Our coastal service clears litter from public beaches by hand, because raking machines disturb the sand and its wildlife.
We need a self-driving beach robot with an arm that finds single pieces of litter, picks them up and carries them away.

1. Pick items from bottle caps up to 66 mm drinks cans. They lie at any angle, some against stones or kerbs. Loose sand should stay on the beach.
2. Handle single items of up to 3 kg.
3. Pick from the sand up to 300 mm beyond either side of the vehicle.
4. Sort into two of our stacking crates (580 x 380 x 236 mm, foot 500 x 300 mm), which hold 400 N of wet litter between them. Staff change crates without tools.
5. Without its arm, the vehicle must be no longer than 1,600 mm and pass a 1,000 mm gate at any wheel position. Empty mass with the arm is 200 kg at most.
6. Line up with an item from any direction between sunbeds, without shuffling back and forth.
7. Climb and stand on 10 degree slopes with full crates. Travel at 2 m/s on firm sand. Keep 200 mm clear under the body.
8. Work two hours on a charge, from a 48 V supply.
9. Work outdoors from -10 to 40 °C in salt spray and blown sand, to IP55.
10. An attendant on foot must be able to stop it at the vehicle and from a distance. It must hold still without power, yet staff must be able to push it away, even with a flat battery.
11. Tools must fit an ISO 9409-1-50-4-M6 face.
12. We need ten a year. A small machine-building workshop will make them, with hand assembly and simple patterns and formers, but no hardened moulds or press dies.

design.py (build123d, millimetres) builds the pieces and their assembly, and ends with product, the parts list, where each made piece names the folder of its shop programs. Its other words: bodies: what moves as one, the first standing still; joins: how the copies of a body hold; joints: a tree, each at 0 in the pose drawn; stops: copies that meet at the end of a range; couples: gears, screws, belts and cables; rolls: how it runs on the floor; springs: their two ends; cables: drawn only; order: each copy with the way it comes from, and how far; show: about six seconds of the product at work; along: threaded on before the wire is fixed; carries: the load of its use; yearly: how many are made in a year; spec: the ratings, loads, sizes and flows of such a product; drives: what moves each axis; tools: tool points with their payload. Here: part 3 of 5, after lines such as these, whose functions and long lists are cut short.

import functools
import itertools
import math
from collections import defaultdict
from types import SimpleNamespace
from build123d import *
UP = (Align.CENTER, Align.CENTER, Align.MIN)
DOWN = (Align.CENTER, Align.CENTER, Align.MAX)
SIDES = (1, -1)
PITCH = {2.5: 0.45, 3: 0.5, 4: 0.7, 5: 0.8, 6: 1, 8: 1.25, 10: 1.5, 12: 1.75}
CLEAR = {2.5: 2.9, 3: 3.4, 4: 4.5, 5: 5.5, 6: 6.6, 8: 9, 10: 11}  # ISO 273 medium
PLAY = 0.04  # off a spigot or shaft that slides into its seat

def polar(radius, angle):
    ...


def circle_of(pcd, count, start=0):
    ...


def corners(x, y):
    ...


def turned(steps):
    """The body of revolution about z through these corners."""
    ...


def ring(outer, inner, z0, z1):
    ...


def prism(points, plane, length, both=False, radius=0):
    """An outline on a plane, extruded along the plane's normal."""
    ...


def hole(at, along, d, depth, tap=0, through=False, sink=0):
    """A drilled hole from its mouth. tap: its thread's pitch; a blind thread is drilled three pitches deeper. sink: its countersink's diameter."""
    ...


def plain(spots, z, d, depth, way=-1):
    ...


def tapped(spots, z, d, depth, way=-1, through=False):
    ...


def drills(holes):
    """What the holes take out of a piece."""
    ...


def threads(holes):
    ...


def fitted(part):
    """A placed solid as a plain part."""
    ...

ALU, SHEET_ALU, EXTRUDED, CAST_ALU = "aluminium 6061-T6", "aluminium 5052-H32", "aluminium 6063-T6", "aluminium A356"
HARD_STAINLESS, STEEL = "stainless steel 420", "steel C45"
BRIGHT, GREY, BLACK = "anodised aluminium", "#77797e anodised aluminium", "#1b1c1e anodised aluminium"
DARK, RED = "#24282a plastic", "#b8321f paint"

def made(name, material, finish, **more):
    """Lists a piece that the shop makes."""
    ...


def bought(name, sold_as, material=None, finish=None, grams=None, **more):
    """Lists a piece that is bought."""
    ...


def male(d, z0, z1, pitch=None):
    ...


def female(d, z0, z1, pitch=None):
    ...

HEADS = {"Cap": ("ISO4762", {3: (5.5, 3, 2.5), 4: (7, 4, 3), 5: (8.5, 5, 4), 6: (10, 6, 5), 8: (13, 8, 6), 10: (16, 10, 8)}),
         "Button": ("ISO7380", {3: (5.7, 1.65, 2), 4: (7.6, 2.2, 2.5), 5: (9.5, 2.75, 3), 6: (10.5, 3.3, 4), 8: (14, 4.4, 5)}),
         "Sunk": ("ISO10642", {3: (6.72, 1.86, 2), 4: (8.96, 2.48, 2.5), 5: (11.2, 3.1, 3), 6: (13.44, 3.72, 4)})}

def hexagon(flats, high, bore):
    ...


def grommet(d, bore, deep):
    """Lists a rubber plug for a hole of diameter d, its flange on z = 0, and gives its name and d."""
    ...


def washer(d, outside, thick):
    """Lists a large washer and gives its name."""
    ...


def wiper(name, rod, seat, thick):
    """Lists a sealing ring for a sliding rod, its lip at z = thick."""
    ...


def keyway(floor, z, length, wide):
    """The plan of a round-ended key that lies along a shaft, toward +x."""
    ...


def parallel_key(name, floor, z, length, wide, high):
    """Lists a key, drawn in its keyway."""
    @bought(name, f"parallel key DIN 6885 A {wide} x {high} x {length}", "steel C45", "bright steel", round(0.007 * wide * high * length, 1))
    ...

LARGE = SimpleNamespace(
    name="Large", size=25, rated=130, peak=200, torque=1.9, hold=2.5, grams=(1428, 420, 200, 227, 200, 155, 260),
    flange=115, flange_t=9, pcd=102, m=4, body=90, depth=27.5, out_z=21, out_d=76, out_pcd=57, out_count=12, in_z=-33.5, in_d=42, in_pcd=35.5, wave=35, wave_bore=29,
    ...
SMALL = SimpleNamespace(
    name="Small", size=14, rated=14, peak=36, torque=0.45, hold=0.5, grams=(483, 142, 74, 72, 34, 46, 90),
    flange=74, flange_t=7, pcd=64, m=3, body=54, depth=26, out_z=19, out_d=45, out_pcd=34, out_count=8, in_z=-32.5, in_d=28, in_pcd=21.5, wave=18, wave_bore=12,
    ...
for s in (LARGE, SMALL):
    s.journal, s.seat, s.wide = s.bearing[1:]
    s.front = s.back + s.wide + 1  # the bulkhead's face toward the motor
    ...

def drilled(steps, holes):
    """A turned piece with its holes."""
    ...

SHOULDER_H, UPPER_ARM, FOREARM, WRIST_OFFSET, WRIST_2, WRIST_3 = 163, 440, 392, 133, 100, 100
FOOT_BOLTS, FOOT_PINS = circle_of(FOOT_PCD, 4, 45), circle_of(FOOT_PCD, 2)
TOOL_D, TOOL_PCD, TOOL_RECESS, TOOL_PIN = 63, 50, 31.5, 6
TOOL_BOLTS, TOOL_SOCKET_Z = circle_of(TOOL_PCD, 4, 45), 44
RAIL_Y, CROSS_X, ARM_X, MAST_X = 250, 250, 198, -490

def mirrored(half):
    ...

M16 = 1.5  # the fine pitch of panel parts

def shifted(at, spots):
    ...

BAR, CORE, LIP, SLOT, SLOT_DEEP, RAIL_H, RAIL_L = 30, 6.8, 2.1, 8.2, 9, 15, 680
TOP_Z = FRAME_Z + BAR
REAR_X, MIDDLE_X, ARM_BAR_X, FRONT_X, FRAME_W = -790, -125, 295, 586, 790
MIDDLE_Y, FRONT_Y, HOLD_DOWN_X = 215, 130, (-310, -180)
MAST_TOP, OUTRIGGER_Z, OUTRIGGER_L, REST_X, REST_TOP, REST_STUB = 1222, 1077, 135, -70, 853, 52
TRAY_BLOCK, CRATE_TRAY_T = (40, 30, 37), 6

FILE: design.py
def slot_outline(face):
    """One slot, opening toward +y in the face at y = face."""
    half = [(SLOT / 2, 0), (SLOT / 2, LIP), (8.3, LIP), (8.3, 4.6), (3.9, SLOT_DEEP)]
    return [(x, face - d) for x, d in half] + [(-x, face - d) for x, d in half[::-1]]


def bar_outline():
    side = [(BAR / 2 - 1.2, BAR / 2), *slot_outline(BAR / 2), (1.2 - BAR / 2, BAR / 2)]
    return [p for turn in range(4) for p in [((x, y), (-y, x), (-x, -y), (y, -x))[turn] for x, y in side]]


RAIL_OUTLINE = [(-BAR / 2, 0), (BAR / 2, 0), (BAR / 2, RAIL_H - 1.2), (BAR / 2 - 1.2, RAIL_H), *slot_outline(RAIL_H), (1.2 - BAR / 2, RAIL_H), (-BAR / 2, RAIL_H - 1.2)]
RAIL_SINK = 11
RAIL_HOLES = [hole((0, RAIL_H - SLOT_DEEP, side * CROSS_X), (0, -1, 0), CLEAR[6], RAIL_H - SLOT_DEEP, through=True) for side in SIDES]


@made("Deck rail", EXTRUDED, BLACK)
def make_deck_rail():
    with BuildPart() as rail:
        add(prism(RAIL_OUTLINE, Plane.XY, RAIL_L / 2, both=True))
        with Locations(*[Plane(h.at, z_dir=-h.along) for h in RAIL_HOLES]):
            Cylinder(RAIL_SINK / 2, SLOT_DEEP, align=UP, mode=Mode.SUBTRACT)
        add(drills(RAIL_HOLES), mode=Mode.SUBTRACT)
    return rail.part


def bar(length, across=(), upright=(), ends=SIDES):
    """A bar along z, about its middle: holes for M8 along x, holes (place, diameter) along y, and the ends whose core is tapped."""
    holes = [hole((BAR / 2, 0, z), (-1, 0, 0), CLEAR[8], BAR, through=True) for z in across] + [hole((0, BAR / 2, z), (0, -1, 0), d, BAR, through=True) for z, d in upright]
    return SimpleNamespace(length=length, holes=holes + [hole((0, 0, end * length / 2), (0, 0, -end), 8, 20, PITCH[8], True) for end in ends])


def both(*places):
    return [side * p for p in places for side in SIDES]


REAR_MIDDLE = (REAR_X + MIDDLE_X) / 2
BARS = {"Rear bar": bar(FRAME_W, both(RAIL_Y), ends=()),
        "Middle bar": bar(FRAME_W, both(RAIL_Y, MIDDLE_Y), ends=()),
        "Arm bar": bar(2 * RAIL_Y + BAR, both(MIDDLE_Y, FRONT_Y), ends=()),
        "Front bar": bar(FRAME_W, both(FRONT_Y), ends=()),
        "Rear rail": bar(MIDDLE_X - REAR_X - BAR, [MAST_X - REAR_MIDDLE], [(x - REAR_MIDDLE, CLEAR[6]) for x in HOLD_DOWN_X]),
        "Middle rail": bar(ARM_BAR_X - MIDDLE_X - BAR),
        "Front rail": bar(FRONT_X - ARM_BAR_X - BAR),
        "Mast foot bar": bar(2 * RAIL_Y - BAR, upright=[(0, CLEAR[8])]),
        "Mast": bar(MAST_TOP - TOP_Z, [OUTRIGGER_Z - (MAST_TOP + TOP_Z) / 2]),
        "Outrigger": bar(OUTRIGGER_L),
        "Rest post": bar(REST_TOP - TOP_Z, upright=[((REST_TOP - TOP_Z - BAR) / 2, CLEAR[8])], ends=()),
        "Rest stub": bar(REST_STUB)}

def slotted_bar(b):
    with BuildPart() as piece:
        with BuildSketch():
            Polygon(*bar_outline(), align=None)
            Circle(CORE / 2, mode=Mode.SUBTRACT)
        extrude(amount=b.length / 2, both=True)
        if b.holes:
            add(drills(b.holes), mode=Mode.SUBTRACT)
    return piece.part


@made("Rear bar", EXTRUDED, BRIGHT)
def make_rear_bar():
    return slotted_bar(BARS["Rear bar"])


@made("Middle bar", EXTRUDED, BRIGHT)
def make_middle_bar():
    return slotted_bar(BARS["Middle bar"])


@made("Arm bar", EXTRUDED, BRIGHT)
def make_arm_bar():
    return slotted_bar(BARS["Arm bar"])


@made("Front bar", EXTRUDED, BRIGHT)
def make_front_bar():
    return slotted_bar(BARS["Front bar"])


@made("Rear rail", EXTRUDED, BRIGHT)
def make_rear_rail():
    return slotted_bar(BARS["Rear rail"])


@made("Middle rail", EXTRUDED, BRIGHT)
def make_middle_rail():
    return slotted_bar(BARS["Middle rail"])


@made("Front rail", EXTRUDED, BRIGHT)
def make_front_rail():
    return slotted_bar(BARS["Front rail"])


@made("Mast foot bar", EXTRUDED, BRIGHT)
def make_mast_foot_bar():
    return slotted_bar(BARS["Mast foot bar"])


@made("Mast", EXTRUDED, BRIGHT)
def make_mast():
    return slotted_bar(BARS["Mast"])


@made("Outrigger", EXTRUDED, BRIGHT)
def make_outrigger():
    return slotted_bar(BARS["Outrigger"])


@made("Rest post", EXTRUDED, BRIGHT)
def make_rest_post():
    return slotted_bar(BARS["Rest post"])


@made("Rest stub", EXTRUDED, BRIGHT)
def make_rest_stub():
    return slotted_bar(BARS["Rest stub"])


NUT_L, NUT_W, NUT_T, NUT_RIB = 16, 7.8, 4.2, 1.6
WASHER_T = 2
WASHERS = {6: washer(6, 22, WASHER_T), 8: washer(8, 24, WASHER_T)}  # they carry a screw's head across the slot's lips


@bought("Hammer nut", "hammer nut for profile 30, slot 8, M6, steel", "mild steel", "zinc steel", 3.2, threads=female(6, NUT_RIB, -NUT_T))
def make_hammer_nut():
    with BuildPart() as nut:
        add(turned([(0, NUT_RIB), (NUT_W, NUT_RIB), (NUT_W, 0), (NUT_L, 0), (NUT_L, -NUT_T, 1.8), (0, -NUT_T)]))
        Box(NUT_W + 0.1, NUT_L + 1, 3 * NUT_T, mode=Mode.INTERSECT)
        Hole(3)
    return nut.part


@bought("End cap", "end cap for profile 30 x 30, with a ribbed peg", "PA6", "black plastic", 3)
def make_end_cap():
    with BuildPart() as cap:
        with BuildSketch():
            RectangleRounded(BAR, BAR, 2)
        extrude(amount=2.5)
        add(turned([(0, 0), (CORE + 0.04, 0), (CORE + 0.04, -8, True), (0, -8)]))
    return cap.part


ANGLE, ANGLE_T, ANGLE_HOLE = 28, 5, 15


@bought("Angle bracket", "die-cast angle bracket 28 x 28 for profile 30", "aluminium A380", "cast aluminium", 21)
def make_angle_bracket():
    with BuildPart() as angle:
        add(prism([(0, 0), (ANGLE, 0), (ANGLE, ANGLE_T), (ANGLE_T, ANGLE), (0, ANGLE)], Plane.XZ, ANGLE / 2, both=True))
        with Locations((ANGLE_T, 0, ANGLE_T)):
            Box(ANGLE, ANGLE - 6, ANGLE, align=(Align.MIN, Align.CENTER, Align.MIN), mode=Mode.SUBTRACT)
        add(drills([hole((ANGLE_HOLE, 0, 0), (0, 0, 1), CLEAR[6], ANGLE_T, through=True), hole((0, 0, ANGLE_HOLE), (1, 0, 0), CLEAR[6], ANGLE_T, through=True)]), mode=Mode.SUBTRACT)
    return angle.part


TAIL_PLATE, TAIL_PLATE_T, TAIL_DROP = (110, 100), 5, 51  # the drop is from the middle of the rear bar to the middle of its stop station
TAIL_SCREWS, TAIL_EARS = [(side * 40, 0) for side in SIDES], [(side * 44, 0) for side in SIDES]
TAIL_TAPS = tapped([(x, -TAIL_DROP) for x, _ in TAIL_EARS], TAIL_PLATE_T, 4, TAIL_PLATE_T, through=True)


@made("Tail plate", SHEET_ALU, BLACK)
def make_tail_plate():
    """Carries a stop station under the rear bar, whose middle is at y = 0."""
    with BuildPart() as plate:
        with BuildSketch():
            with Locations((0, 13 - TAIL_PLATE[1] / 2)):
                RectangleRounded(*TAIL_PLATE, 8)
            with Locations(*TAIL_SCREWS):
                Circle(CLEAR[6] / 2, mode=Mode.SUBTRACT)
            with Locations((0, -TAIL_DROP)):  # for the station's lead
                Circle(3, mode=Mode.SUBTRACT)
        extrude(amount=TAIL_PLATE_T)
        add(drills(TAIL_TAPS), mode=Mode.SUBTRACT)
    return plate.part


ARM_PLATE, ARM_PLATE_T, ARM_PLATE_SCREWS = (296, 2 * MIDDLE_Y + BAR), 10, [(x, side * MIDDLE_Y) for x in (-120, 55) for side in SIDES] + [(ARM_BAR_X - ARM_X, side * 170) for side in SIDES]
ARM_Z = TOP_Z + ARM_PLATE_T
ARM_PLATE_HOLES = tapped(FOOT_BOLTS, ARM_PLATE_T, 8, ARM_PLATE_T, through=True) + plain(ARM_PLATE_SCREWS, ARM_PLATE_T, CLEAR[6], ARM_PLATE_T)
ARM_PLATE_HOLES += [hole((0, 0, ARM_PLATE_T), (0, 0, -1), 16, ARM_PLATE_T, M16, True)]  # for the gland that seals the arm's foot
ARM_PLATE_PINS = plain(FOOT_PINS, ARM_PLATE_T, 7.98, ARM_PLATE_T)


@functools.cache
def arm_plate_outline():
    with BuildSketch(mode=Mode.PRIVATE) as plate:
        RectangleRounded(*ARM_PLATE, 10)
    return plate.sketch


@made("Arm plate", ALU, BRIGHT)
def make_arm_plate():
    with BuildPart() as plate:
        extrude(arm_plate_outline(), ARM_PLATE_T)
        add(drills(ARM_PLATE_HOLES + ARM_PLATE_PINS), mode=Mode.SUBTRACT)
    return plate.part


# ---------------------------------------------------------------- crates
CRATE, CRATE_X, CRATE_GAP, CRATE_RIB, CRATE_FOOT = (580, 380, 236), -400, 17, 12, (500, 300)
CRATE_Y = CRATE_GAP + CRATE[1] / 2
BLOCKS = [(x, y) for x in (REAR_X, MIDDLE_X) for y in (-372, 0, 372)]
STOP, STOP_SPACING, AERIAL_X = (84, 30, 60), 390, -394
STOPS = shifted((CRATE_X, 0), corners(STOP_SPACING / 2, CRATE_GAP + CRATE[1] + 1 + STOP[1] / 2))
SUNK_D = HEADS["Sunk"][1][6][0]


@functools.cache
def crate_tray_outline():
    with BuildSketch(mode=Mode.PRIVATE) as tray:
        with Locations((REAR_MIDDLE, 0)):
            RectangleRounded(MIDDLE_X - REAR_X + BAR, FRAME_W, 8)
        with Locations(*[(x, y - math.copysign(10, y)) for x, y in STOPS]):
            RectangleRounded(STOP[0], STOP[1] + 20, 6)
        with Locations(*[(CRATE_X, side * CRATE_Y) for side in SIDES]):  # the crates' feet drop in here
            RectangleRounded(CRATE_FOOT[0] + 3, CRATE_FOOT[1] + 3, 10, mode=Mode.SUBTRACT)
        with Locations(*[((REAR_X + CRATE_X - CRATE_FOOT[0] / 2) / 2, side * CRATE_Y) for side in SIDES]):
            RectangleRounded(80, CRATE_FOOT[1], 10, mode=Mode.SUBTRACT)
        with Locations((MAST_X, 0)):
            RectangleRounded(BAR + 24, BAR + 4, 1.5, mode=Mode.SUBTRACT)
        with Locations(*STOPS, *BLOCKS):
            Circle(CLEAR[6] / 2, mode=Mode.SUBTRACT)
        with Locations((AERIAL_X, 0)):
            Circle(8.15, mode=Mode.SUBTRACT)
    return tray.sketch


@made("Crate tray", SHEET_ALU, BLACK)
def make_crate_tray():
    with BuildPart() as tray:
        extrude(crate_tray_outline(), CRATE_TRAY_T)
        with Locations(*[(x, y, CRATE_TRAY_T) for x, y in BLOCKS]):
            CounterSinkHole(CLEAR[6] / 2, SUNK_D / 2, counter_sink_angle=90)
    return tray.part


@made("Tray block", "ASA", "#33393c plastic")
def make_tray_block():
    with BuildPart() as block:
        Box(TRAY_BLOCK[1], TRAY_BLOCK[0], TRAY_BLOCK[2], align=UP)
        fillet(block.edges().filter_by(Axis.Z), 4)
        Hole(CLEAR[6] / 2)
    return block.part


@made("Crate stop", "ASA", "#e2c422 plastic")
def make_crate_stop():
    """+y faces away from the crate."""
    long, deep, high = STOP
    with BuildPart() as stop:
        add(prism([(-long / 2, 0), (long / 2, 0), (long / 2, 24), (16, high), (-16, high), (-long / 2, 24)], Plane.XZ, deep / 2, both=True))
        add(prism([(deep / 2, 22), (deep / 2, high), (6 - deep / 2, high)], Plane.YZ, long / 2, both=True), mode=Mode.SUBTRACT)
        for side in SIDES:
            add(prism([(side * 5, 22), (side * 31, 22), (side * 31, 25), (side * 12, high - 8), (side * 5, high - 8)], Plane.XZ.offset(deep / 2 - 5), -deep), mode=Mode.SUBTRACT)
        Cylinder(3.5, 14, align=UP, mode=Mode.SUBTRACT)
    return stop.part


@bought("Insert", "INSERT M6x10")
def make_insert():
    return ring(7, 6, -10, 0)


@bought("Crate", f"stacking crate {CRATE[0]} x {CRATE[1]} x {CRATE[2]}, closed grips", "PP", "#222526 plastic", 1750)
def make_crate():
    long, wide, high = CRATE
    with BuildPart() as crate:
        with BuildSketch():
            RectangleRounded(long - 2 * CRATE_RIB, wide - 2 * CRATE_RIB, 6)
        extrude(amount=high)
        for z, thick in ((0, 4), (high - 104, 3), (high - 28, 3), (high - 4, 4)):  # ribs all round
            with BuildSketch(Plane.XY.offset(z)):
                RectangleRounded(long, wide, 12)
            extrude(amount=thick)
        for x in both(long / 2 - 22, long / 2 - 62):  # corner ribs
            with Locations((x, 0, 0)):
                Box(3, wide, high, align=UP)
        for y in both(wide / 2 - 22, wide / 2 - 62):
            with Locations((0, y, 0)):
                Box(long, 3, high, align=UP)
        for plane, reach in ((Plane.XZ, wide / 2), (Plane.YZ, long / 2)):  # grips
            outline = [(-68, high - 2), (-60, high - 58), (60, high - 58), (68, high - 2), (65, high - 2), (57, high - 55), (-57, high - 55), (-65, high - 2)]
            add(prism(outline, plane, reach, both=True))
        with BuildSketch():
            RectangleRounded(*CRATE_FOOT, 10)
            RectangleRounded(CRATE_FOOT[0] - 6, CRATE_FOOT[1] - 6, 7, mode=Mode.SUBTRACT)
        extrude(amount=-5)
        with BuildSketch(Plane.XY.offset(3)):
            RectangleRounded(long - 2 * CRATE_RIB - 5, wide - 2 * CRATE_RIB - 5, 4)
        extrude(amount=high, mode=Mode.SUBTRACT)
    return crate.part


# ---------------------------------------------------------------- mast fittings and tool rest
LIDAR_D, LIDAR_H, MOUNT_H, MOUNT_SKIRT, LIDAR_SCREWS = 88, 76, 22, 14, circle_of(72, 4)
LIDAR_THREADS, LIDAR = tapped(LIDAR_SCREWS, 0, 4, 8, 1), "spinning lidar, 16 beams, 24 V 8 W"


LIMITER_HOLE, LIMITER_L = 11, 10  # a metal sleeve takes each M8 screw's preload off the plastic


@bought("Limiter", f"knurled compression limiter for M8, {LIMITER_L} long, for an {LIMITER_HOLE} hole", "brass", "brass", 3)
def make_limiter():
    """Drawn without its knurl"""
    return turned([(8.4, 0), (LIMITER_HOLE + 0.06, 0, True), (LIMITER_HOLE + 0.06, LIMITER_L), (8.4, LIMITER_L)])


@made("Lidar mount", "ASA", DARK)
def make_lidar_mount():
    with BuildPart() as mount:
        with BuildSketch(Plane.XY.offset(-MOUNT_SKIRT)):
            RectangleRounded(BAR + 12, BAR + 12, 5)
        extrude(amount=MOUNT_SKIRT + MOUNT_H)
        with BuildSketch(Plane.XY.offset(MOUNT_H)):
            Circle(LIDAR_D / 2)
            with Locations((-LIDAR_D / 2, 0)):
                RectangleRounded(26, 30, 4)
            with Locations(*LIDAR_SCREWS):
                Circle(CLEAR[4] / 2, mode=Mode.SUBTRACT)
        extrude(amount=-5)
        Box(BAR + 0.4, BAR + 0.4, MOUNT_SKIRT, align=DOWN, mode=Mode.SUBTRACT)
        with Locations((0, 0, MOUNT_H)):
            CounterBoreHole(LIMITER_HOLE / 2, 7.5, MOUNT_H - LIMITER_L)
    return mount.part


@bought("Lidar", LIDAR, "aluminium", BRIGHT, 640, threads=threads(LIDAR_THREADS))
def make_lidar():
    return drilled([(0, 0), (LIDAR_D, 0, 1), (LIDAR_D, 14), (LIDAR_D - 5, 14), (LIDAR_D - 5, 56), (LIDAR_D, 56), (LIDAR_D, LIDAR_H, 3), (0, LIDAR_H)], LIDAR_THREADS)


@bought("Lidar window", LIDAR, "PC", "#1f4a52 plastic", 30)
def make_lidar_window():
    return ring(LIDAR_D - 1, LIDAR_D - 5, 14, 56)


SHELF, SHELF_X = (96, 62, 8), 52
SHELF_SCREWS = [(SHELF_X, side * 13) for side in SIDES]
IMU_THREADS = tapped([(x - SHELF_X, y) for x, y in SHELF_SCREWS], 0, 4, 8)


@made("Sensor shelf", "ASA", "#8d8f8c plastic")
def make_sensor_shelf():
    """Its origin is the middle of the outrigger's end."""
    with BuildPart() as shelf:
        with BuildSketch(Plane.XY.offset(BAR / 2 - 8)):
            with Locations((SHELF[0] / 2, 0)):
                RectangleRounded(*SHELF[:2], 4)
        extrude(amount=SHELF[2])
        with Locations((0, 0, -BAR / 2)):
            Box(LIMITER_L, BAR, BAR, align=(Align.MIN, Align.CENTER, Align.MIN))
        add(drills([hole((0, 0, 0), (1, 0, 0), LIMITER_HOLE, LIMITER_L, through=True)] + plain(SHELF_SCREWS, BAR / 2 - 8, CLEAR[4], SHELF[2], 1)), mode=Mode.SUBTRACT)
    return shelf.part


@bought("Inertial unit", "inertial and satellite positioning unit 57 x 41 x 37, 24 V 1 W", "aluminium", "#ee7212 paint", 98, threads=threads(IMU_THREADS))
def make_inertial_unit():
    with BuildPart() as unit:
        with BuildSketch():
            RectangleRounded(57, 41, 5)
        extrude(amount=-37)
        chamfer(unit.edges().group_by(Axis.Z)[0], 3)
        add(drills(IMU_THREADS), mode=Mode.SUBTRACT)
    return unit.part


@bought("Satellite antenna", "self-adhesive satellite antenna 48 x 38 x 17", "ASA", "black plastic", 60)
def make_satellite_antenna():
    with BuildPart() as puck:
        with BuildSketch():
            RectangleRounded(38, 48, 8)
        extrude(amount=17)
        fillet(puck.edges().group_by(Axis.Z)[-1], 5)
    return puck.part


@bought("Aerial", "whip aerial 296 long, M16 x 1.5 stud", "glass fibre", "#b9b4a6 plastic", 70, threads=male(16, 0, -12, M16))
def make_aerial():
    return turned([(0, -12), (16, -12), (16, 0), (22, 0), (22, 24, 3), (9, 24), (9, 284), (13, 284), (13, 296, 1.5), (0, 296)])


GUSSET = [(-BAR / 2, BAR / 2), (-BAR / 2, -66), (BAR / 2, -66), (BAR / 2 + REST_STUB, -BAR / 2), (BAR / 2 + REST_STUB, BAR / 2)]
GUSSET_SCREWS, GUSSET_T = [(0, -18), (0, -52), (BAR / 2 + REST_STUB - 14, 0)], 3
GRIP_D, GRIP_L, REST_TUBE_D, REST_TUBE_WALL, REST_TUBE_L, GRIP_FLOOR = 36, 98, 28, 2, 218, LIMITER_L


@made("Rest gusset", SHEET_ALU, BRIGHT)
def make_rest_gusset():
    with BuildPart() as gusset:
        with BuildSketch() as face:
            Polygon(*GUSSET, align=None)
            fillet(face.vertices(), 3)
            with Locations(*GUSSET_SCREWS):
                Circle(CLEAR[6] / 2, mode=Mode.SUBTRACT)
        extrude(amount=GUSSET_T)
    return gusset.part


@made("Rest socket", "ASA", DARK)
def make_rest_socket():
    return fitted(turned([(LIMITER_HOLE, 0), (GRIP_D, 0, 0.5), (GRIP_D, GRIP_L, 2), (REST_TUBE_D + 0.3, GRIP_L, 0.5), (REST_TUBE_D + 0.3, GRIP_FLOOR), (LIMITER_HOLE, GRIP_FLOOR)]))


@made("Rest tube", ALU, "white paint")
def make_rest_tube():
    return fitted(ring(REST_TUBE_D, REST_TUBE_D - 2 * REST_TUBE_WALL, 0, REST_TUBE_L))


@bought("Tube plug", f"ribbed plug for round tube {REST_TUBE_D} x {REST_TUBE_WALL}", "PA6", "white plastic", 3)
def make_tube_plug():
    peg = REST_TUBE_D - 2 * REST_TUBE_WALL + 0.2
    return turned([(0, 2), (REST_TUBE_D, 2, 1), (REST_TUBE_D, 0), (peg, 0), (peg, -10, True), (peg - 4, -10), (peg - 4, 0), (0, 0)])


# ---------------------------------------------------------------- gripper and camera
# z runs along the tool from the flange's face, the jaws move along x, and the camera stands at +y.
COUPLING_D, COUPLING_T, COUPLING_H, GRIPPER_D, GRIPPER_BORE, GRIPPER_END, GRIPPER_WALL = 72, 16, 26, 62, 52, 64, 6
GRIPPER_SCREWS = [(Vector(x, y, COUPLING_H - 5), Vector(-x, -y, 0)) for x, y in circle_of(1, 4, 45)]
COUPLING_STEPS = [(20, -4, True), (TOOL_RECESS - PLAY, -4, True), (TOOL_RECESS - PLAY, 0), (COUPLING_D, 0, True), (COUPLING_D, COUPLING_H, 1), (GRIPPER_D, COUPLING_H, True), (GRIPPER_D, COUPLING_T), (20, COUPLING_T, True)]
COUPLING_SINK, COUPLING_SINK_D = 7, 10.5


def round_gripper(outside, d, deep, tap=0):
    return [hole(at - along.normalized() * (outside / 2 - 0.5), along, d, deep, tap, True) for at, along in GRIPPER_SCREWS]


COUPLING_HOLES = plain(TOOL_BOLTS, 0, CLEAR[6], COUPLING_T - COUPLING_SINK, 1) + round_gripper(COUPLING_D, CLEAR[3], 5.5)
COUPLING_PIN_HOLES = [hole((0, TOOL_PCD / 2, 0), (0, 0, 1), TOOL_PIN + 0.02, 7)]


@made("Gripper coupling", ALU, GREY)
def make_gripper_coupling():
    with BuildPart() as coupling:
        add(turned(COUPLING_STEPS))
        with Locations(*[(x, y, COUPLING_T) for x, y in TOOL_BOLTS]):
            Cylinder(COUPLING_SINK_D / 2, 2 * COUPLING_SINK, mode=Mode.SUBTRACT)
        add(drills(COUPLING_HOLES + COUPLING_PIN_HOLES), mode=Mode.SUBTRACT)
    return coupling.part


# The stroke is 223 degrees of the shaft, so its encoder knows the jaws' place after every stop.
GEAR_MOTOR, MOTOR_SCREWS = "brushless gear motor 40 x 38 with driver, brake and an absolute encoder on its keyed shaft, 48 V, 80 rpm, 2 N m, 3.4 N m peak", circle_of(30, 2)
MOTOR_FACE, PINION_ROOM, CASE_PILOT = GRIPPER_END - GRIPPER_WALL, 21.5, 2
GRIPPER_STEPS = [(GRIPPER_BORE, COUPLING_T, True), (GRIPPER_D - PLAY, COUPLING_T, True), (GRIPPER_D - PLAY, GRIPPER_END, True), (PINION_ROOM - PLAY, GRIPPER_END), (PINION_ROOM - PLAY, GRIPPER_END + CASE_PILOT, True),
                 (16.05, GRIPPER_END + CASE_PILOT), (16.05, MOTOR_FACE), (GRIPPER_BORE, MOTOR_FACE)]
CASE_SCREWS, GRIPPER_LEAD = corners(21.5, 8), 47
AIR_WAYS, AIR_WAY_D = [(side * 11, side * 21.5) for side in SIDES], 2  # the jaw rods' bores breathe into the body, not past their wipers
LEAD_GROMMET, LEAD_HOLE = grommet(7, 4, (GRIPPER_D - GRIPPER_BORE) / 2)
GRIPPER_HOLES = (round_gripper(GRIPPER_D, 3, 5.5, PITCH[3]) + plain(CASE_SCREWS + MOTOR_SCREWS, GRIPPER_END, CLEAR[3], GRIPPER_WALL) + plain(AIR_WAYS, GRIPPER_END, AIR_WAY_D, GRIPPER_WALL)
                 + [hole((0, -GRIPPER_D / 2, GRIPPER_LEAD), (0, 1, 0), LEAD_HOLE, 5.5, through=True)])


@made("Gripper body", ALU, GREY)
def make_gripper_body():
    return drilled(GRIPPER_STEPS, GRIPPER_HOLES)


MOTOR_THREADS, SHAFT_D = tapped(MOTOR_SCREWS, MOTOR_FACE, 3, 5), 8
CASE, CASE_R, RACK_D, MODULE, PINION_TEETH, PINION_W, STROKE, JAW_OPEN = (96, 62, 28), 3, 12, 1, 18, 9, 35, 2
CASE_TOP, RACK_Z = GRIPPER_END + CASE[2], GRIPPER_END + 17
PINION_LOW, PINION_TOP = RACK_Z - PINION_W / 2, RACK_Z + PINION_W / 2
PITCH_R, BACKLASH = MODULE * PINION_TEETH / 2, 0.1
RACK_Y = PITCH_R - MODULE + RACK_D / 2
PINION_KEYWAY, PINION_KEY_H, PINION_KEY_TO = (SHAFT_D / 2 - 1.2, 77, 14, 2), 2, SHAFT_D / 2 + 1  # DIN 6885; the peak torque presses its flank with 118 MPa
parallel_key("Pinion key", *PINION_KEYWAY, PINION_KEY_H)


@bought("Gripper motor", GEAR_MOTOR, "steel", "bright steel", 230, threads=threads(MOTOR_THREADS))
def make_gripper_motor():
    return drilled([(0, MOTOR_FACE - 38), (40, MOTOR_FACE - 38, 1), (40, MOTOR_FACE), (16, MOTOR_FACE), (16, MOTOR_FACE + 2), (SHAFT_D + 0.1, MOTOR_FACE + 2), (SHAFT_D + 0.1, MOTOR_FACE - 12), (0, MOTOR_FACE - 12)], MOTOR_THREADS)


@bought("Gripper motor shaft", GEAR_MOTOR, "steel", "bright steel", 15)
def make_gripper_motor_shaft():
    with BuildPart() as shaft:
        add(turned([(0, MOTOR_FACE - 11.9), (SHAFT_D - 0.02, MOTOR_FACE - 11.9), (SHAFT_D - 0.02, PINION_TOP, True), (0, PINION_TOP)]))
        extrude(keyway(*PINION_KEYWAY), SHAFT_D, dir=(1, 0, 0), mode=Mode.SUBTRACT)
    return shaft.part


HUB_D, HUB_Z, SET_Z = 15, GRIPPER_END + 4, GRIPPER_END + 8.5
PINION_STEPS = [(SHAFT_D, HUB_Z, 0.3), (HUB_D, HUB_Z, True), (HUB_D, PINION_LOW), (2 * (PITCH_R + MODULE), PINION_LOW), (2 * (PITCH_R + MODULE), PINION_TOP), (SHAFT_D, PINION_TOP, 0.3)]
PINION_HOLES = [hole((HUB_D / 2, 0, SET_Z), (-1, 0, 0), 3, (HUB_D - SHAFT_D) / 2 + 0.3, PITCH[3], True)]  # its set screw bears on the key, and only keeps the pinion's height
PRESSURE = math.radians(20)


@made("Pinion", STEEL, "nickel")
def make_pinion():
    base, root, tip = PITCH_R * math.cos(PRESSURE), PITCH_R - 1.25 * MODULE, PITCH_R + MODULE + 0.2

    def half_gap(r):
        lean = math.acos(min(base / r, 1))
        return math.degrees((math.pi * MODULE / 2 + BACKLASH) / (2 * PITCH_R) - math.tan(PRESSURE) + PRESSURE + math.tan(lean) - lean)

    with BuildSketch() as gap:
        with BuildLine():
            for side in SIDES:
                flank = [polar(r, side * half_gap(r)) for r in (base + (tip - base) * (k / 5) ** 1.5 for k in range(6))]
                Spline(*flank)
                Line(polar(root, side * half_gap(base)), flank[0])
            for r in (root, tip):
                Line(polar(r, half_gap(r)), polar(r, -half_gap(r)))
        make_face()
    with BuildPart() as pinion:
        add(turned(PINION_STEPS))
        with BuildSketch(Plane.XY.offset(PINION_LOW)):
            with PolarLocations(0, PINION_TEETH):
                add(gap.sketch)
        extrude(amount=PINION_W, mode=Mode.SUBTRACT)
        Box(PINION_KEY_TO, PINION_KEYWAY[3], CASE_TOP, align=(Align.MIN, Align.CENTER, Align.MIN), mode=Mode.SUBTRACT)
        add(drills(PINION_HOLES), mode=Mode.SUBTRACT)
    return pinion.part


# Each jaw slides on its round rack, and a rod keeps it from turning. Both leave the greased case through wipers; teeth and stop slot stay behind them over the whole stroke
# Wide open, at a friction of 0.1, the tines' middle gets 110 N / (1 + 2 x 0.1 x 230 / 53) = 59 N; 3 kg at a friction of 0.3 need 49 N.
CARRIER_X, CARRIER_T, BRIDGE_T = CASE[0] / 2 + 0.5, 12, 10
RACK_ENDS, JAW_ROD_D, JAW_ROD_L, JAW_ROD_AT, JAW_WIPER_T = (-43, CARRIER_X + CARRIER_T), 8, 70, (-23, GRIPPER_END + 8), 3
RACK_STEPS = [(0, RACK_ENDS[0]), (RACK_D - PLAY, RACK_ENDS[0], True), (RACK_D - PLAY, RACK_ENDS[1], True), (0, RACK_ENDS[1])]
TOOTH = math.pi * MODULE
RACK_GAPS = [k * TOOTH - JAW_OPEN for k in range(-12, 3)]
DOG_D, STOP_SCREW_L = 3.5, 16
STOP_SLOT = (RACK_D / 2 - 2.5, -STROKE / 2, STROKE + DOG_D, 4)  # floor, middle, length, width: its ends meet the stop screw's dog
SLOT_ROOT = 0.5  # against cracks in the quench
# The left jaw's guides: wiper, its seat, the place in the case's end as y and z, bore, and x at the bore's floor. The hard anodising takes 0.03 off a bore.
JAW_GUIDES = [("Rack wiper", 18, (RACK_Y, RACK_Z), RACK_D + 0.03, RACK_ENDS[0] - 1), ("Jaw rod wiper", 12, JAW_ROD_AT, JAW_ROD_D + 0.1, -13)]
for guide in JAW_GUIDES:
    wiper(guide[0], round(guide[3]), guide[1], JAW_WIPER_T)


@made("Rack", HARD_STAINLESS, "stainless steel")
def make_rack():
    """Along z, which is 0 at the pinion when the jaws are shut; its teeth point to -x."""
    wide, slope = TOOTH / 4 + BACKLASH / 2, math.tan(PRESSURE)
    with BuildPart() as rack:
        add(turned(RACK_STEPS))
        with BuildSketch(Plane.XZ):
            with Locations(*[(PITCH_R - RACK_Y, z) for z in RACK_GAPS]):
                Polygon(*[(x, side * (wide - slope * x)) for side, x in ((-1, -1.5 * MODULE), (-1, 1.25 * MODULE), (1, 1.25 * MODULE), (1, -1.5 * MODULE))], align=None)
        extrude(amount=RACK_D, both=True, mode=Mode.SUBTRACT)
        with BuildPart(mode=Mode.SUBTRACT) as slot:
            extrude(keyway(*STOP_SLOT), RACK_D, dir=(1, 0, 0))
            fillet(slot.faces().sort_by(Axis.X)[0].edges(), SLOT_ROOT)
    return rack.part


@bought("Jaw rod", f"hardened and ground stainless shaft {JAW_ROD_D} h6 x {JAW_ROD_L}", HARD_STAINLESS, "stainless steel", 27)
def make_jaw_rod():
    return turned([(0, 0), (JAW_ROD_D, 0, True), (JAW_ROD_D, JAW_ROD_L, True), (0, JAW_ROD_L)])


@bought("Stop screw", f"set screw with dog point ISO 4028 M5 x {STOP_SCREW_L}, A4", "stainless steel", "stainless steel", 1.7, threads=male(5, 2.75, STOP_SCREW_L))
def make_stop_screw():
    with BuildPart() as grub:
        add(turned([(0, 0), (DOG_D, 0), (DOG_D, 2.75), (5, 3.2), (5, STOP_SCREW_L, True), (0, STOP_SCREW_L)]))
        with BuildSketch(Plane.XY.offset(STOP_SCREW_L)):
            RegularPolygon(1.25, 6, major_radius=False)
        extrude(amount=-3, mode=Mode.SUBTRACT)
    return grub.part


@bought("Stop nut", "thin nut ISO 4035 M5, A4", "stainless steel", "stainless steel", 0.7, threads=female(5, 0, 2.7))
def make_stop_nut():
    return hexagon(8, 2.7, 5)


SCREW_ROOM, SCREW_DEEP, PINION_ROOM_TOP = 6.5, 4, PINION_TOP + 1.5
CASE_HOLES = (tapped(CASE_SCREWS, GRIPPER_END, 3, 8, 1) + plain(AIR_WAYS, GRIPPER_END, AIR_WAY_D, JAW_ROD_AT[1] - GRIPPER_END, 1)
              + [hole((0, side * CASE[1] / 2, RACK_Z), (0, -side, 0), 5, CASE[1] / 2 - RACK_Y - 5, PITCH[5], True) for side in SIDES])


@made("Jaw case", ALU, BLACK)
def make_jaw_case():
    """Set on the body with flange sealant."""
    with BuildPart() as case:
        with BuildSketch(Plane.XY.offset(GRIPPER_END)):
            RectangleRounded(*CASE[:2], CASE_R)
        extrude(amount=CASE[2])
        with Locations((0, 0, GRIPPER_END)):
            Cylinder(PINION_ROOM / 2, PINION_ROOM_TOP - GRIPPER_END, align=UP, mode=Mode.SUBTRACT)
            with Locations(*MOTOR_SCREWS):
                Cylinder(SCREW_ROOM / 2, SCREW_DEEP, align=UP, mode=Mode.SUBTRACT)
        for _, seat, (y, z), bore, floor in JAW_GUIDES:
            with Locations(*[Plane((side * CASE[0] / 2, side * y, z), z_dir=(side, 0, 0)) for side in SIDES]):
                Cylinder(bore / 2, CASE[0] / 2 - floor, align=DOWN, mode=Mode.SUBTRACT)
                Cylinder(seat / 2, JAW_WIPER_T, align=DOWN, mode=Mode.SUBTRACT)
        add(drills(CASE_HOLES), mode=Mode.SUBTRACT)
    return case.part


BRIDGE_Z = CASE_TOP + 2
FINGER_Z, FINGER_END, FINGER_W, FINGER_T, LAP = BRIDGE_Z + BRIDGE_T, 180, 60, 14, 40
FACE_X, LAP_T, LAP_W, LAP_SINK = 0.5, 6, 44, 2.4
FINGER_SCREWS, FINGER_SINK = [(FACE_X + FINGER_T / 2, side * 18) for side in SIDES], (10, 3)
LAP_SCREWS = [(side * 14, FINGER_END + LAP - 10) for side in SIDES]
FINGER_POCKET = (44, 50, 9)  # on its inner side
CARRIER_LOW, CARRIER_HOLES = GRIPPER_END, plain(FINGER_SCREWS, FINGER_Z, CLEAR[5], BRIDGE_T)
CARRIER_SEATS = [hole((CARRIER_X + CARRIER_T, *at), (-1, 0, 0), d - 0.03, CARRIER_T, through=True) for at, d in (((RACK_Y, RACK_Z), RACK_D - PLAY), (JAW_ROD_AT, JAW_ROD_D))]


def carrier_plan():
    with BuildSketch(mode=Mode.PRIVATE) as plan:
        with Locations((FACE_X, 0)):
            RectangleRounded(CARRIER_X + CARRIER_T - FACE_X, FINGER_W, 1, align=(Align.MIN, Align.CENTER))
    return plan.sketch


def carrier_window():
    """Sand falls out through it"""
    with BuildSketch(mode=Mode.PRIVATE) as window:
        with Locations(((FACE_X + FINGER_T + CARRIER_X) / 2, 0)):
            RectangleRounded(26, 38, 6)
    return window.sketch


@made("Jaw carrier", ALU, BLACK)
def make_jaw_carrier():
    """Drawn with the jaws shut."""
    with BuildPart() as carrier:
        extrude(Plane.XY.offset(CARRIER_LOW) * carrier_plan(), FINGER_Z - CARRIER_LOW)
        with Locations((CARRIER_X, 0, BRIDGE_Z)):
            Box(CASE[0], 2 * FINGER_W, 2 * CASE[2], align=(Align.MAX, Align.CENTER, Align.MAX), mode=Mode.SUBTRACT)
        extrude(Plane.XY.offset(BRIDGE_Z) * carrier_window(), BRIDGE_T, mode=Mode.SUBTRACT)
        with Locations(*[(x, y, BRIDGE_Z) for x, y in FINGER_SCREWS]):
            Cylinder(FINGER_SINK[0] / 2, FINGER_SINK[1], align=UP, mode=Mode.SUBTRACT)
        add(drills(CARRIER_HOLES + CARRIER_SEATS), mode=Mode.SUBTRACT)
    return carrier.part


def lap_holes(d, deep, tap=0):
    return [hole((FACE_X, y, z), (1, 0, 0), d, deep, tap, True) for y, z in LAP_SCREWS]


FINGER_HOLES = tapped(FINGER_SCREWS, FINGER_Z, 5, 11, 1) + lap_holes(4, LAP_T, PITCH[4])


@functools.cache
def finger_plan():
    """Finger and tongue, as y and z."""
    with BuildSketch(mode=Mode.PRIVATE) as plan:
        for wide, low, high in ((FINGER_W, FINGER_Z, FINGER_END), (LAP_W, FINGER_END, FINGER_END + LAP)):
            with Locations((0, low)):
                Rectangle(wide, high - low, align=(Align.CENTER, Align.MIN))
        fillet([v for v in plan.vertices() if abs(v.X) < FINGER_W / 2 - 1], 3.5)
    return Plane.YZ.offset(FACE_X) * plan.sketch


def finger_pocket():
    with BuildSketch(Plane.YZ.offset(FACE_X), mode=Mode.PRIVATE) as pocket:
        with Locations((0, FINGER_END - 8 - FINGER_POCKET[1] / 2)):
            RectangleRounded(*FINGER_POCKET[:2], 8)
    return pocket.sketch


@made("Finger", ALU, "#b99c8c paint")
def make_finger():
    """Drawn with the jaws shut."""
    with BuildPart() as finger:
        extrude(finger_plan(), FINGER_T, dir=(1, 0, 0))
        with Locations((FACE_X + LAP_T, 0, FINGER_END)):
            Box(FINGER_T, FINGER_W, LAP, align=(Align.MIN, Align.CENTER, Align.MIN), mode=Mode.SUBTRACT)
        extrude(finger_pocket(), FINGER_POCKET[2], dir=(1, 0, 0), mode=Mode.SUBTRACT)
        add(drills(FINGER_HOLES), mode=Mode.SUBTRACT)
    return finger.part


# A tine is a hairpin, so that two legs share a pebble at its tip: the drive's peak puts 112 N there, and 960 MPa in wire that yields at 1300.
BLOCK_END, BLOCK_TIP_W, TINE_D, TINE_OUT, TINE_IN, TINE_X, TINE_R, TINE_PITCH = 256, 56, 4, 110, 30, 6, 4.5, 19
TINES, TINE_LEG = (-TINE_PITCH, 0, TINE_PITCH), TINE_IN + TINE_OUT - TINE_R - TINE_D / 2
TINE_LEAN = 2  # the tips face each other, 0.3 apart when shut, and open to 70
TINE_WAY = Vector(0, 0, 1).rotate(Axis.Y, -TINE_LEAN)
TINE_HOLES = [hole((TINE_X, y + side * TINE_R, BLOCK_END), -TINE_WAY, TINE_D + 0.2, TINE_IN) for y in TINES for side in SIDES]


@made("Tine block", "ASA", "#c2402e plastic")
def make_tine_block():
    with BuildPart() as block:
        add(prism([(-FINGER_W / 2, FINGER_END), (FINGER_W / 2, FINGER_END), (BLOCK_TIP_W / 2, BLOCK_END), (-BLOCK_TIP_W / 2, BLOCK_END)], Plane.YZ.offset(FACE_X), FINGER_T))
        recess = [(LAP_W / 2 + 4, FINGER_END), (LAP_W / 2 + 0.25, FINGER_END + 4), (LAP_W / 2 + 0.25, FINGER_END + LAP + 0.3)]
        add(prism(mirrored(recess), Plane.YZ.offset(FACE_X), LAP_T), mode=Mode.SUBTRACT)
        with BuildSketch(Plane.YZ.offset(FACE_X + FINGER_T)):
            with Locations(*LAP_SCREWS):
                Circle(4.1)
        extrude(amount=-LAP_SINK, mode=Mode.SUBTRACT)
        add(drills(lap_holes(CLEAR[4], FINGER_T) + TINE_HOLES), mode=Mode.SUBTRACT)
    return block.part


@made("Tine", HARD_STAINLESS, "stainless steel")
def make_tine():
    with BuildPart() as tine:
        with BuildLine(Plane.YZ):
            Line((-TINE_R, 0), (-TINE_R, TINE_LEG))
            ThreePointArc((-TINE_R, TINE_LEG), (0, TINE_LEG + TINE_R), (TINE_R, TINE_LEG))
            Line((TINE_R, TINE_LEG), (TINE_R, 0))
        with BuildSketch():
            with Locations((0, -TINE_R)):
                Circle(TINE_D / 2)
        sweep()
    return tine.part


COLLAR_Z, STALK_W, STALK_TOP, PAD = (1, 16), 24, 120, (64, 6)
CAMERA, CAGE_WALL, CAMERA_SCREWS = (172, 30, 32), 3, [(side * 24, 0) for side in SIDES]
CAMERA_Z, CLAMP_Y, CLAMP_W = sum(COLLAR_Z) / 2, -COUPLING_D / 2 - 9, 12
CAMERA_Y = STALK_TOP + CAGE_WALL + 0.3 + CAMERA[1] / 2


def camera_holes(d, y, deep, tap=0):
    return [hole((x, y, CAMERA_Z), (0, 1, 0), d, deep, tap, not tap) for x, _ in CAMERA_SCREWS]


@made("Camera stalk", "ASA", DARK)
def make_camera_stalk():
    with BuildPart() as stalk:
        with BuildSketch(Plane.XY.offset(COLLAR_Z[0])):
            Circle(COUPLING_D / 2 + 4)
            Polygon((-STALK_W / 2, 0), (STALK_W / 2, 0), (STALK_W / 2, STALK_TOP - 18), (STALK_W / 2 + 6, STALK_TOP - PAD[1]), (PAD[0] / 2, STALK_TOP - PAD[1]), (PAD[0] / 2, STALK_TOP),
                    (-PAD[0] / 2, STALK_TOP), (-PAD[0] / 2, STALK_TOP - PAD[1]), (-STALK_W / 2 - 6, STALK_TOP - PAD[1]), (-STALK_W / 2, STALK_TOP - 18), align=None)
            with Locations((0, CLAMP_Y + 3)):
                Rectangle(CLAMP_W, 16)
                Rectangle(1.5, 20, mode=Mode.SUBTRACT)
            Circle(COUPLING_D / 2 + 0.05, mode=Mode.SUBTRACT)
        extrude(amount=COLLAR_Z[1] - COLLAR_Z[0])
        add(drills([hole((CLAMP_W / 2, CLAMP_Y, CAMERA_Z), (-1, 0, 0), CLEAR[3], CLAMP_W, through=True)] + camera_holes(CLEAR[4], STALK_TOP - PAD[1], PAD[1])), mode=Mode.SUBTRACT)
    return stalk.part


@made("Camera cage", "ASA", DARK)
def make_camera_cage():
    long, high, deep = CAMERA
    with BuildPart() as cage:
        with BuildSketch(Plane.XY.offset(CAMERA_Z - deep / 2)):
            with Locations((0, CAMERA_Y)):
                RectangleRounded(long + 0.6 + 2 * CAGE_WALL, high + 0.6 + 2 * CAGE_WALL, 11)
                RectangleRounded(long + 0.6, high + 0.6, 8, mode=Mode.SUBTRACT)
        extrude(amount=deep)
        with BuildSketch(Plane.XZ.offset(-CAMERA_Y)):  # windows in its roof
            with Locations(*[(x, CAMERA_Z) for x in (-54, -18, 18, 54)]):
                RegularPolygon(11, 6, rotation=90)
        extrude(amount=-high, mode=Mode.SUBTRACT)
        add(drills(camera_holes(CLEAR[4], STALK_TOP, CAGE_WALL)), mode=Mode.SUBTRACT)
    return cage.part


CAMERA_THREADS = camera_holes(4, STALK_TOP + CAGE_WALL, 6, PITCH[4])

@bought("Camera", "stereo camera 172 x 30 x 32, 120 base, power and pictures over one Ethernet pair, 2 W", "aluminium", BLACK, 166, threads=threads(CAMERA_THREADS))
def make_camera():
    long, high, deep = CAMERA
    with BuildPart() as camera:
        with BuildSketch(Plane.XY.offset(CAMERA_Z - deep / 2)):
            with Locations((0, CAMERA_Y - 0.3)):
                RectangleRounded(long, high, 9)
        extrude(amount=deep)
        with Locations(*[(side * 60, CAMERA_Y - 0.3, CAMERA_Z + deep / 2) for side in SIDES]):  # lenses
            Cone(7, 10, 4, align=DOWN, mode=Mode.SUBTRACT)
        add(drills(CAMERA_THREADS), mode=Mode.SUBTRACT)
    return camera.part


# ---------------------------------------------------------------- sleeve
# One closed bag on each link, of two panels. The bags part where the joints turn, since no sewn cover winds through two turns, and a felt ring seals each parting
# The cloth is a coated polyester knit that stretches both ways: a flat blank is drawn over its pad, heat-set there with its folds, and trimmed.
# The bags are drawn stiff though they fold aside where they meet, and without their seams' 6 of allowance
CLOTH, FABRIC = 1, "#e9e9ec fabric"


def eased(rows, pitch):
    """Rows at even steps over the cloth, on smooth curves that never overshoot the given ones."""
    steps = [math.hypot(b[0] - a[0], sum(abs(v - u) for u, v in zip(a[1:], b[1:])) / 4) for a, b in zip(rows, rows[1:])]
    rates = [[(v - u) / h for u, v in zip(a, b)] for a, b, h in zip(rows, rows[1:], steps)]
    slopes = [rates[0], *([2 * p * q / (p + q) if p * q > 0 else 0 for p, q in zip(a, b)] for a, b in zip(rates, rates[1:])), rates[-1]]
    count, out = max(12, round(sum(steps) / pitch), min(24, round(2 * sum(steps) / pitch))), []
    for i in range(count):
        s, k = i * sum(steps) / (count - 1), 0
        while k < len(steps) - 1 and s > steps[k]:
            s, k = s - steps[k], k + 1
        t, h = s / steps[k], steps[k]
        out.append([(1 + 2 * t) * (1 - t) ** 2 * a + t * (1 - t) ** 2 * h * p + t * t * (3 - 2 * t) * b + t * t * (t - 1) * h * q for a, b, p, q in zip(rows[k], rows[k + 1], slopes[k], slopes[k + 1])])
    return out


def cloth_grid(bag, side):
    """Points on the inside and the outside of one half of a bag: a row of each at every station along x."""
    stations, across, inner, outer = eased(bag.rows, 11), 41, [], []
    for x, y0, y1, z0, z1 in stations:
        row, high = [], z1 if side > 0 else z0
        slack = min(1, abs(high) / 50)  # the folds die away toward a closed end
        for k in range(across):
            turn = math.pi * k / (across - 1)
            fold = 1 + slack * sum(deep * (0.7 - math.sqrt(math.sin(count * side * turn + start + x / run) ** 2 + 0.06)) for deep, count, run, start in bag.folds)
            full = 1 + 0.03 * math.sin(2 * turn) ** 2
            row.append(Vector(x, (y0 + y1) / 2 + (y1 - y0) / 2 * math.cos(turn) * full * fold, high * math.sin(turn) * full * fold if 0 < k < across - 1 else 0))
        inner.append(row)
    for i, row in enumerate(inner):
        before, after = inner[max(i - 1, 0)], inner[min(i + 1, len(inner) - 1)]
        line = []
        for k, p in enumerate(row):
            round_it = row[min(k + 1, across - 1)] - row[max(k - 1, 0)]
            normal = round_it.cross(after[k] - before[k]).normalized() * side
            level = Vector(normal.X if 0 < i < len(inner) - 1 else 0, normal.Y, normal.Z if 0 < k < across - 1 else 0)  # the hems lie in planes
            line.append(p + level.normalized() * (CLOTH / max(level.length, 0.35 if abs(row[across // 2].Z) > 5 else 0.6)))
        outer.append(line)
    return inner, outer


def curve(points):
    return Edge.make_spline(points, parameters=list(range(len(points))))


def cloth_panel(bag, side):
    """One half of a bag, cut off at the plane in which its joint turns."""
    inner, outer = cloth_grid(bag, side)
    bands = [Wire([curve(o), Edge.make_line(o[-1], i[-1]), curve(i[::-1]), Edge.make_line(i[0], o[0])]) for i, o in zip(inner, outer)]
    with BuildPart() as panel:
        add(Solid.make_loft(bands))
        if bag.cut:
            split(bisect_by=Plane((0, bag.cut[0], 0), z_dir=(0, bag.cut[1], 0)), keep=Keep.TOP)
    return panel.part


# The arm's pose in degrees: J1 from straight ahead, then each link's lean forward from upright, then J5.
SLEW, UPPER_LEAN, FORE_LEAN, WRIST_LEAN, WRIST_YAW = 18, 11, 139, 6, -5
SEAM_OUT = LARGE.neck_x + LARGE.shoulder - LARGE.collar_z  # the plane in which J2 and J3 turn
END_T, SKIRT_H, FELT, SLIT = 1.5, 40, 1.5, 1.3  # a felt, free and squeezed between two bags
WRIST_SEAM = SMALL.shoulder - SMALL.neck_z
CUFF = SMALL.collar_z - SMALL.neck_z


def bag(rows, folds, cut=None):
    """rows: x along the link, y from and to, and how far each half stands out. folds: depth, number across, run along, start."""
    return SimpleNamespace(rows=rows, folds=folds, cut=cut)


INBOARD, OUTBOARD = (SEAM_OUT - SLIT - END_T, -1), (SEAM_OUT + END_T, 1)
BAGS = {
    "Skirt": bag([(1, -134, 134, -138, 138), (14, -128, 128, -132, 132), (28, -118, 118, -120, 120), (SKIRT_H, -104, 104, -106, 106)], [(0.11, 4, 40, 0.4), (0.04, 1, -14, 1)]),
    "Shoulder": bag([(-158, 140, 222, -2, 2), (-124, 85, 228, -44, 40), (-85, 10, 246, -94, 80), (-20, -20, 272, -120, 108), (40, -20, 274, -118, 108), (INBOARD[0], -10, 274, -110, 110)],
                    [(0.12, 2, 45, 0.8), (0.08, 3, -34, 0), (0.05, 1, 19, 2)], (SKIRT_H + SLIT + 2 * END_T, 1)),
    "Upper arm": bag([(-128, 146, 235, -2, 2), (-102, 120, 262, -54, 36), (-70, 82, 280, -98, 72), (-30, 54, 290, -122, 100), (30, 52, 284, -124, 106), (85, 76, 250, -104, 108), (140, 96, 232, -112, 118),
                      (220, 98, 222, -90, 128), (300, 98, 222, -72, 126), (350, 66, 252, -78, 118), (400, 34, 304, -104, 114), (450, 30, 300, -104, 118), (505, 48, 280, -84, 108), (550, 96, 270, -48, 62), (584, 150, 250, -2, 2)],
                     [(0.13, 3, 170, 0.5), (0.08, 2, -60, 1), (0.04, 4, 37, 2)], OUTBOARD),
    "Forearm": bag([(-140, 0, 68, -2, 2), (-112, -40, 106, -50, 76), (-62, -60, 140, -92, 128), (0, -62, 150, -104, 118), (60, -56, 122, -94, 80), (120, -44, 74, -82, 66), (220, -38, 72, -72, 62),
                    (290, -44, 74, -66, 62), (345, -66, 90, -70, 76), (392, -74, 110, -72, 84), (440, -62, 88, -62, 76), (470, -36, 62, -40, 42), (490, -10, 56, -2, 2)],
                   [(0.16, 3, 150, 1.1), (0.08, 2, -62, 0.3), (0.05, 4, 41, 0)], INBOARD),
    "Wrist": bag([(-108, 104, 165, -2, 2), (-87, 82, 186, -48, 46), (-58, 70, 208, -86, 68), (-20, 64, 216, -112, 82), (20, 62, 204, -96, 80), (WRIST_SEAM - SLIT - END_T, 58, 196, -72, 72)],
                 [(0.11, 3, 40, 0.2), (0.07, 2, -26, 0.9)], OUTBOARD),
    "Cuff": bag([(-118, 70, 110, -2, 2), (-94, 46, 130, -34, 28), (-80, 30, 144, -50, 45), (-30, 26, 146, -56, 45), (10, 26, 151, -58, 45), (CUFF - END_T, 36, 150, -50, 45)],
                [(0.05, 3, 22, 0.6), (0.03, 1, -13, 0)], (WRIST_SEAM + END_T, 1)),
}


def cut_outline(b, first, last):
    """Where the stretch of a bag from x = first to last meets the plane of its joint: points (x, z) all round."""
    level, outline = b.cut[0], []
    for side in SIDES:
        for row in cloth_grid(b, side)[1][::side]:
            meets = [p + (q - p) * ((level - p.Y) / (q.Y - p.Y)) for p, q in zip(row, row[1:]) if (p.Y - level) * (q.Y - level) < 0 and first <= p.X <= last]
            if meets:
                outline.append(max(((p.X, p.Z) for p in meets), key=lambda p: abs(p[1])))
    return outline


def side_end(b, centre, bore, first=-1000, last=1000):
    """The doubled cloth that closes a bag at its joint, round the joint's collar."""
    with BuildPart() as end:
        with BuildSketch():
            with BuildLine():
                Spline(*cut_outline(b, first, last), periodic=True)
            make_face()
            split(bisect_by=Plane.YZ.offset(b.rows[-1][0]), keep=Keep.BOTTOM)
            with Locations(centre):
                Circle(bore / 2, mode=Mode.SUBTRACT)
        extrude(amount=END_T, dir=(0, 0, 1))
    return end.part


def mouth_end(b, centre, bore):
    """The doubled cloth that closes the open end of a bag."""
    upper, lower = ([(p.Y, p.Z) for p in cloth_grid(b, side)[1][-1]] for side in SIDES)
    with BuildPart() as end:
        with BuildSketch():
            with BuildLine():
                Spline(*upper, *lower[-2:0:-1], periodic=True)
            make_face()
            if b.cut:
                split(bisect_by=Plane.YZ.offset(b.cut[0]), keep=Keep.TOP)
            with Locations(centre):
                Circle(bore / 2, mode=Mode.SUBTRACT)
        extrude(amount=END_T, dir=(0, 0, 1))
    return end.part


@made("Skirt cloth A", "fabric", FABRIC)
def make_skirt_cloth_a():
    return cloth_panel(BAGS["Skirt"], 1)


@made("Skirt cloth B", "fabric", FABRIC)
def make_skirt_cloth_b():
    return cloth_panel(BAGS["Skirt"], -1)


@made("Shoulder cloth A", "fabric", FABRIC)
def make_shoulder_cloth_a():
    return cloth_panel(BAGS["Shoulder"], 1)


@made("Shoulder cloth B", "fabric", FABRIC)
def make_shoulder_cloth_b():
    return cloth_panel(BAGS["Shoulder"], -1)


@made("Upper arm cloth A", "fabric", FABRIC)
def make_upper_arm_cloth_a():
    return cloth_panel(BAGS["Upper arm"], 1)


@made("Upper arm cloth B", "fabric", FABRIC)
def make_upper_arm_cloth_b():
    return cloth_panel(BAGS["Upper arm"], -1)


@made("Forearm cloth A", "fabric", FABRIC)
def make_forearm_cloth_a():
    return cloth_panel(BAGS["Forearm"], 1)


@made("Forearm cloth B", "fabric", FABRIC)
def make_forearm_cloth_b():
    return cloth_panel(BAGS["Forearm"], -1)


@made("Wrist cloth A", "fabric", FABRIC)
def make_wrist_cloth_a():
    return cloth_panel(BAGS["Wrist"], 1)


@made("Wrist cloth B", "fabric", FABRIC)
def make_wrist_cloth_b():
    return cloth_panel(BAGS["Wrist"], -1)


@made("Cuff cloth A", "fabric", FABRIC)
def make_cuff_cloth_a():
    return cloth_panel(BAGS["Cuff"], 1)


@made("Cuff cloth B", "fabric", FABRIC)
def make_cuff_cloth_b():
    return cloth_panel(BAGS["Cuff"], -1)


GLUE_GAP = 0.2


@made("Skirt end", "fabric", FABRIC)
def make_skirt_end():
    """One of two halves."""
    with BuildPart() as half:
        add(mouth_end(BAGS["Skirt"], (0, 0), LARGE.neck + GLUE_GAP))
        split(bisect_by=Plane.XZ.offset(-GLUE_GAP), keep=Keep.BOTTOM)
    return half.part


@made("Shoulder end", "fabric", FABRIC)
def make_shoulder_end():
    return mouth_end(BAGS["Shoulder"], (SHOULDER_H, 0), LARGE.collar + GLUE_GAP)


@made("Shoulder bottom end", "fabric", FABRIC)
def make_shoulder_bottom_end():
    return side_end(BAGS["Shoulder"], (0, 0), LARGE.neck + 3)


@made("Upper arm low end", "fabric", FABRIC)
def make_upper_arm_low_end():
    return side_end(BAGS["Upper arm"], (0, 0), LARGE.collar + GLUE_GAP, last=UPPER_ARM / 2)


@made("Upper arm high end", "fabric", FABRIC)
def make_upper_arm_high_end():
    return side_end(BAGS["Upper arm"], (UPPER_ARM, 0), LARGE.collar + GLUE_GAP, first=UPPER_ARM / 2)


@made("Forearm high end", "fabric", FABRIC)
def make_forearm_high_end():
    return side_end(BAGS["Forearm"], (0, 0), LARGE.collar + GLUE_GAP, last=FOREARM / 2)


@made("Forearm low end", "fabric", FABRIC)
def make_forearm_low_end():
    return side_end(BAGS["Forearm"], (FOREARM, 0), SMALL.collar + 3, first=FOREARM / 2)


@made("Wrist side end", "fabric", FABRIC)
def make_wrist_side_end():
    return side_end(BAGS["Wrist"], (0, 0), SMALL.neck + GLUE_GAP)


@made("Wrist top end", "fabric", FABRIC)
def make_wrist_top_end():
    return mouth_end(BAGS["Wrist"], (WRIST_OFFSET, 0), SMALL.collar + 2)


@made("Cuff end", "fabric", FABRIC)
def make_cuff_end():
    return mouth_end(BAGS["Cuff"], (WRIST_2, 0), SMALL.collar + GLUE_GAP)


@made("Cuff bottom end", "fabric", FABRIC)
def make_cuff_bottom_end():
    return side_end(BAGS["Cuff"], (0, 0), SMALL.neck + GLUE_GAP)


def felt_ring(collar, wide, hug):
    """Sewn to one bag's end, it wipes the next bag's; hug: how much smaller it is than the collar that it lies round"""
    return fitted(ring(collar + 2 * wide, collar - hug, 0, FELT))


@made("Foot felt", "felt", FABRIC)
def make_foot_felt():
    return felt_ring(LARGE.neck, 12, 0.6)


@made("Large felt", "felt", FABRIC)
def make_large_felt():
    return felt_ring(LARGE.collar, 10, -2 * GLUE_GAP)


@made("Small felt", "felt", FABRIC)
def make_small_felt():
    return felt_ring(SMALL.collar, 5, 0.6)


# ---------------------------------------------------------------- where each copy sits, what holds it, and when it goes in
PLACES, BODIES = defaultdict(list), defaultdict(list, chassis=[])
JOINS, JOINTS, COUPLES, DRIVES, STOPS_MET, SPRINGS, CABLES = [], [], [], [], [], [], []
HERE, X, Y, Z = Location(), Vector(1, 0, 0), Vector(0, 1, 0), Vector(0, 0, 1)


def frame(origin, z, x=None):
    return Plane(origin, x_dir=x, z_dir=z).location


def point(place, at):
    return (place * Location(Vector(at))).position


def way(place, along):
    return point(place, along) - place.position


def listed(vector):
    return [round(v, 6) for v in Vector(vector)]


def put(name, place, body="chassis"):
    PLACES[name].append(place)
    copy = f"{name}-{len(PLACES[name])}"
    BODIES[body].append(copy)
    return copy


def step(copies, place=HERE, along=Z, travel=60):
    return {"put": [copies] if isinstance(copies, str) else list(copies), "from": listed(way(place, along).normalized()), "travel": travel}


def group(name, steps, place=HERE, along=Z, travel=150):
    return [{"group": name, "steps": steps}, step("@" + name, place, along, travel)]


def first(*copies):
    return {"put": list(copies)}


def join(a, b, how):
    JOINS.append([a, b, how])


def fasten(name, place, spots, z, side, body="chassis", travel=45):
    """Screws along the place's z with their heads at z, looking up (side 1) or down."""
    return step([put(name, place * frame((x, y, z), Z * side, X), body) for x, y in spots], place, Z * side, travel)


def fasten_round(name, place, mouths, body):
    """Screws that each go in along a way of their own."""
    return [step(put(name, place * frame(at, -along), body), place, -along, 80) for at, along in mouths]


def hinge(name, on, moves, place, axis=Z, **more):
    JOINTS.append({"name": name, "type": "hinge", "on": on, "moves": moves, "at": listed(place.position), "axis": listed(way(place, axis)), **more})


def run(body, place, spots, radius=12):
    """Points and headings of a cable that runs straight between these spots and bends round each."""
    spots = [point(place, at) for at in spots]
    legs = [(b - a).normalized() for a, b in zip(spots, spots[1:])]
    out = [(spots[0], legs[0])]
    for at, before, after in zip(spots[1:], legs, legs[1:]):
        lead = radius * math.tan(math.radians(before.get_angle(after)) / 2)
        out += [(at - before * lead, before), (at + after * lead, after)]
    out.append((spots[-1], legs[-1]))
    return [[body, listed(at), listed(along)] for k, (at, along) in enumerate(out) if k == 0 or (at - out[k - 1][0]).dot(along) > 0.5]


def cable(d, *stretches, finish="black rubber"):
    CABLES.append({"d": d, "finish": finish, "through": [p for stretch in stretches for p in stretch]})


def beside(spots, angle, radius):
    """The spots of one core of a bundle whose middle runs through these."""
    legs = [(b - a).normalized() for a, b in zip(spots, spots[1:])]
    aside = Plane((0, 0, 0), z_dir=legs[0]).from_local_coords((*polar(radius, angle), 0))
    out = [spots[0] + aside]
    for at, before, after in zip(spots[1:], legs, legs[1:] + legs[-1:]):
        aside -= before * (aside.dot(before + after) / before.dot(before + after))
        out.append(at + aside)
        aside -= after * aside.dot(after)
    return out


def to_plug(s, place, socket, lanes, bow=0):
    """Under a cap: for each core that comes up in one of these lanes, its way across to its pin. bow: how far its middle swings aside, as a share of that way."""
    tops = [point(place.inverse(), at) for at in lanes]
    socket = Vector(*socket, s.loop_z)
    row = Z.cross(socket).normalized()
    ranks = sorted(range(len(tops)), key=lambda k: tops[k].dot(row))
    pins = [socket + row * 2.5 * (ranks.index(k) - (len(tops) - 1) / 2) for k in range(len(tops))]
    return [[point(place, at) for at in (*[(top + pin) / 2 + Z.cross(pin - top) * bow] * (bow > 0), pin, (pin.X, pin.Y, s.plug_z))] for top, pin in zip(tops, pins)]
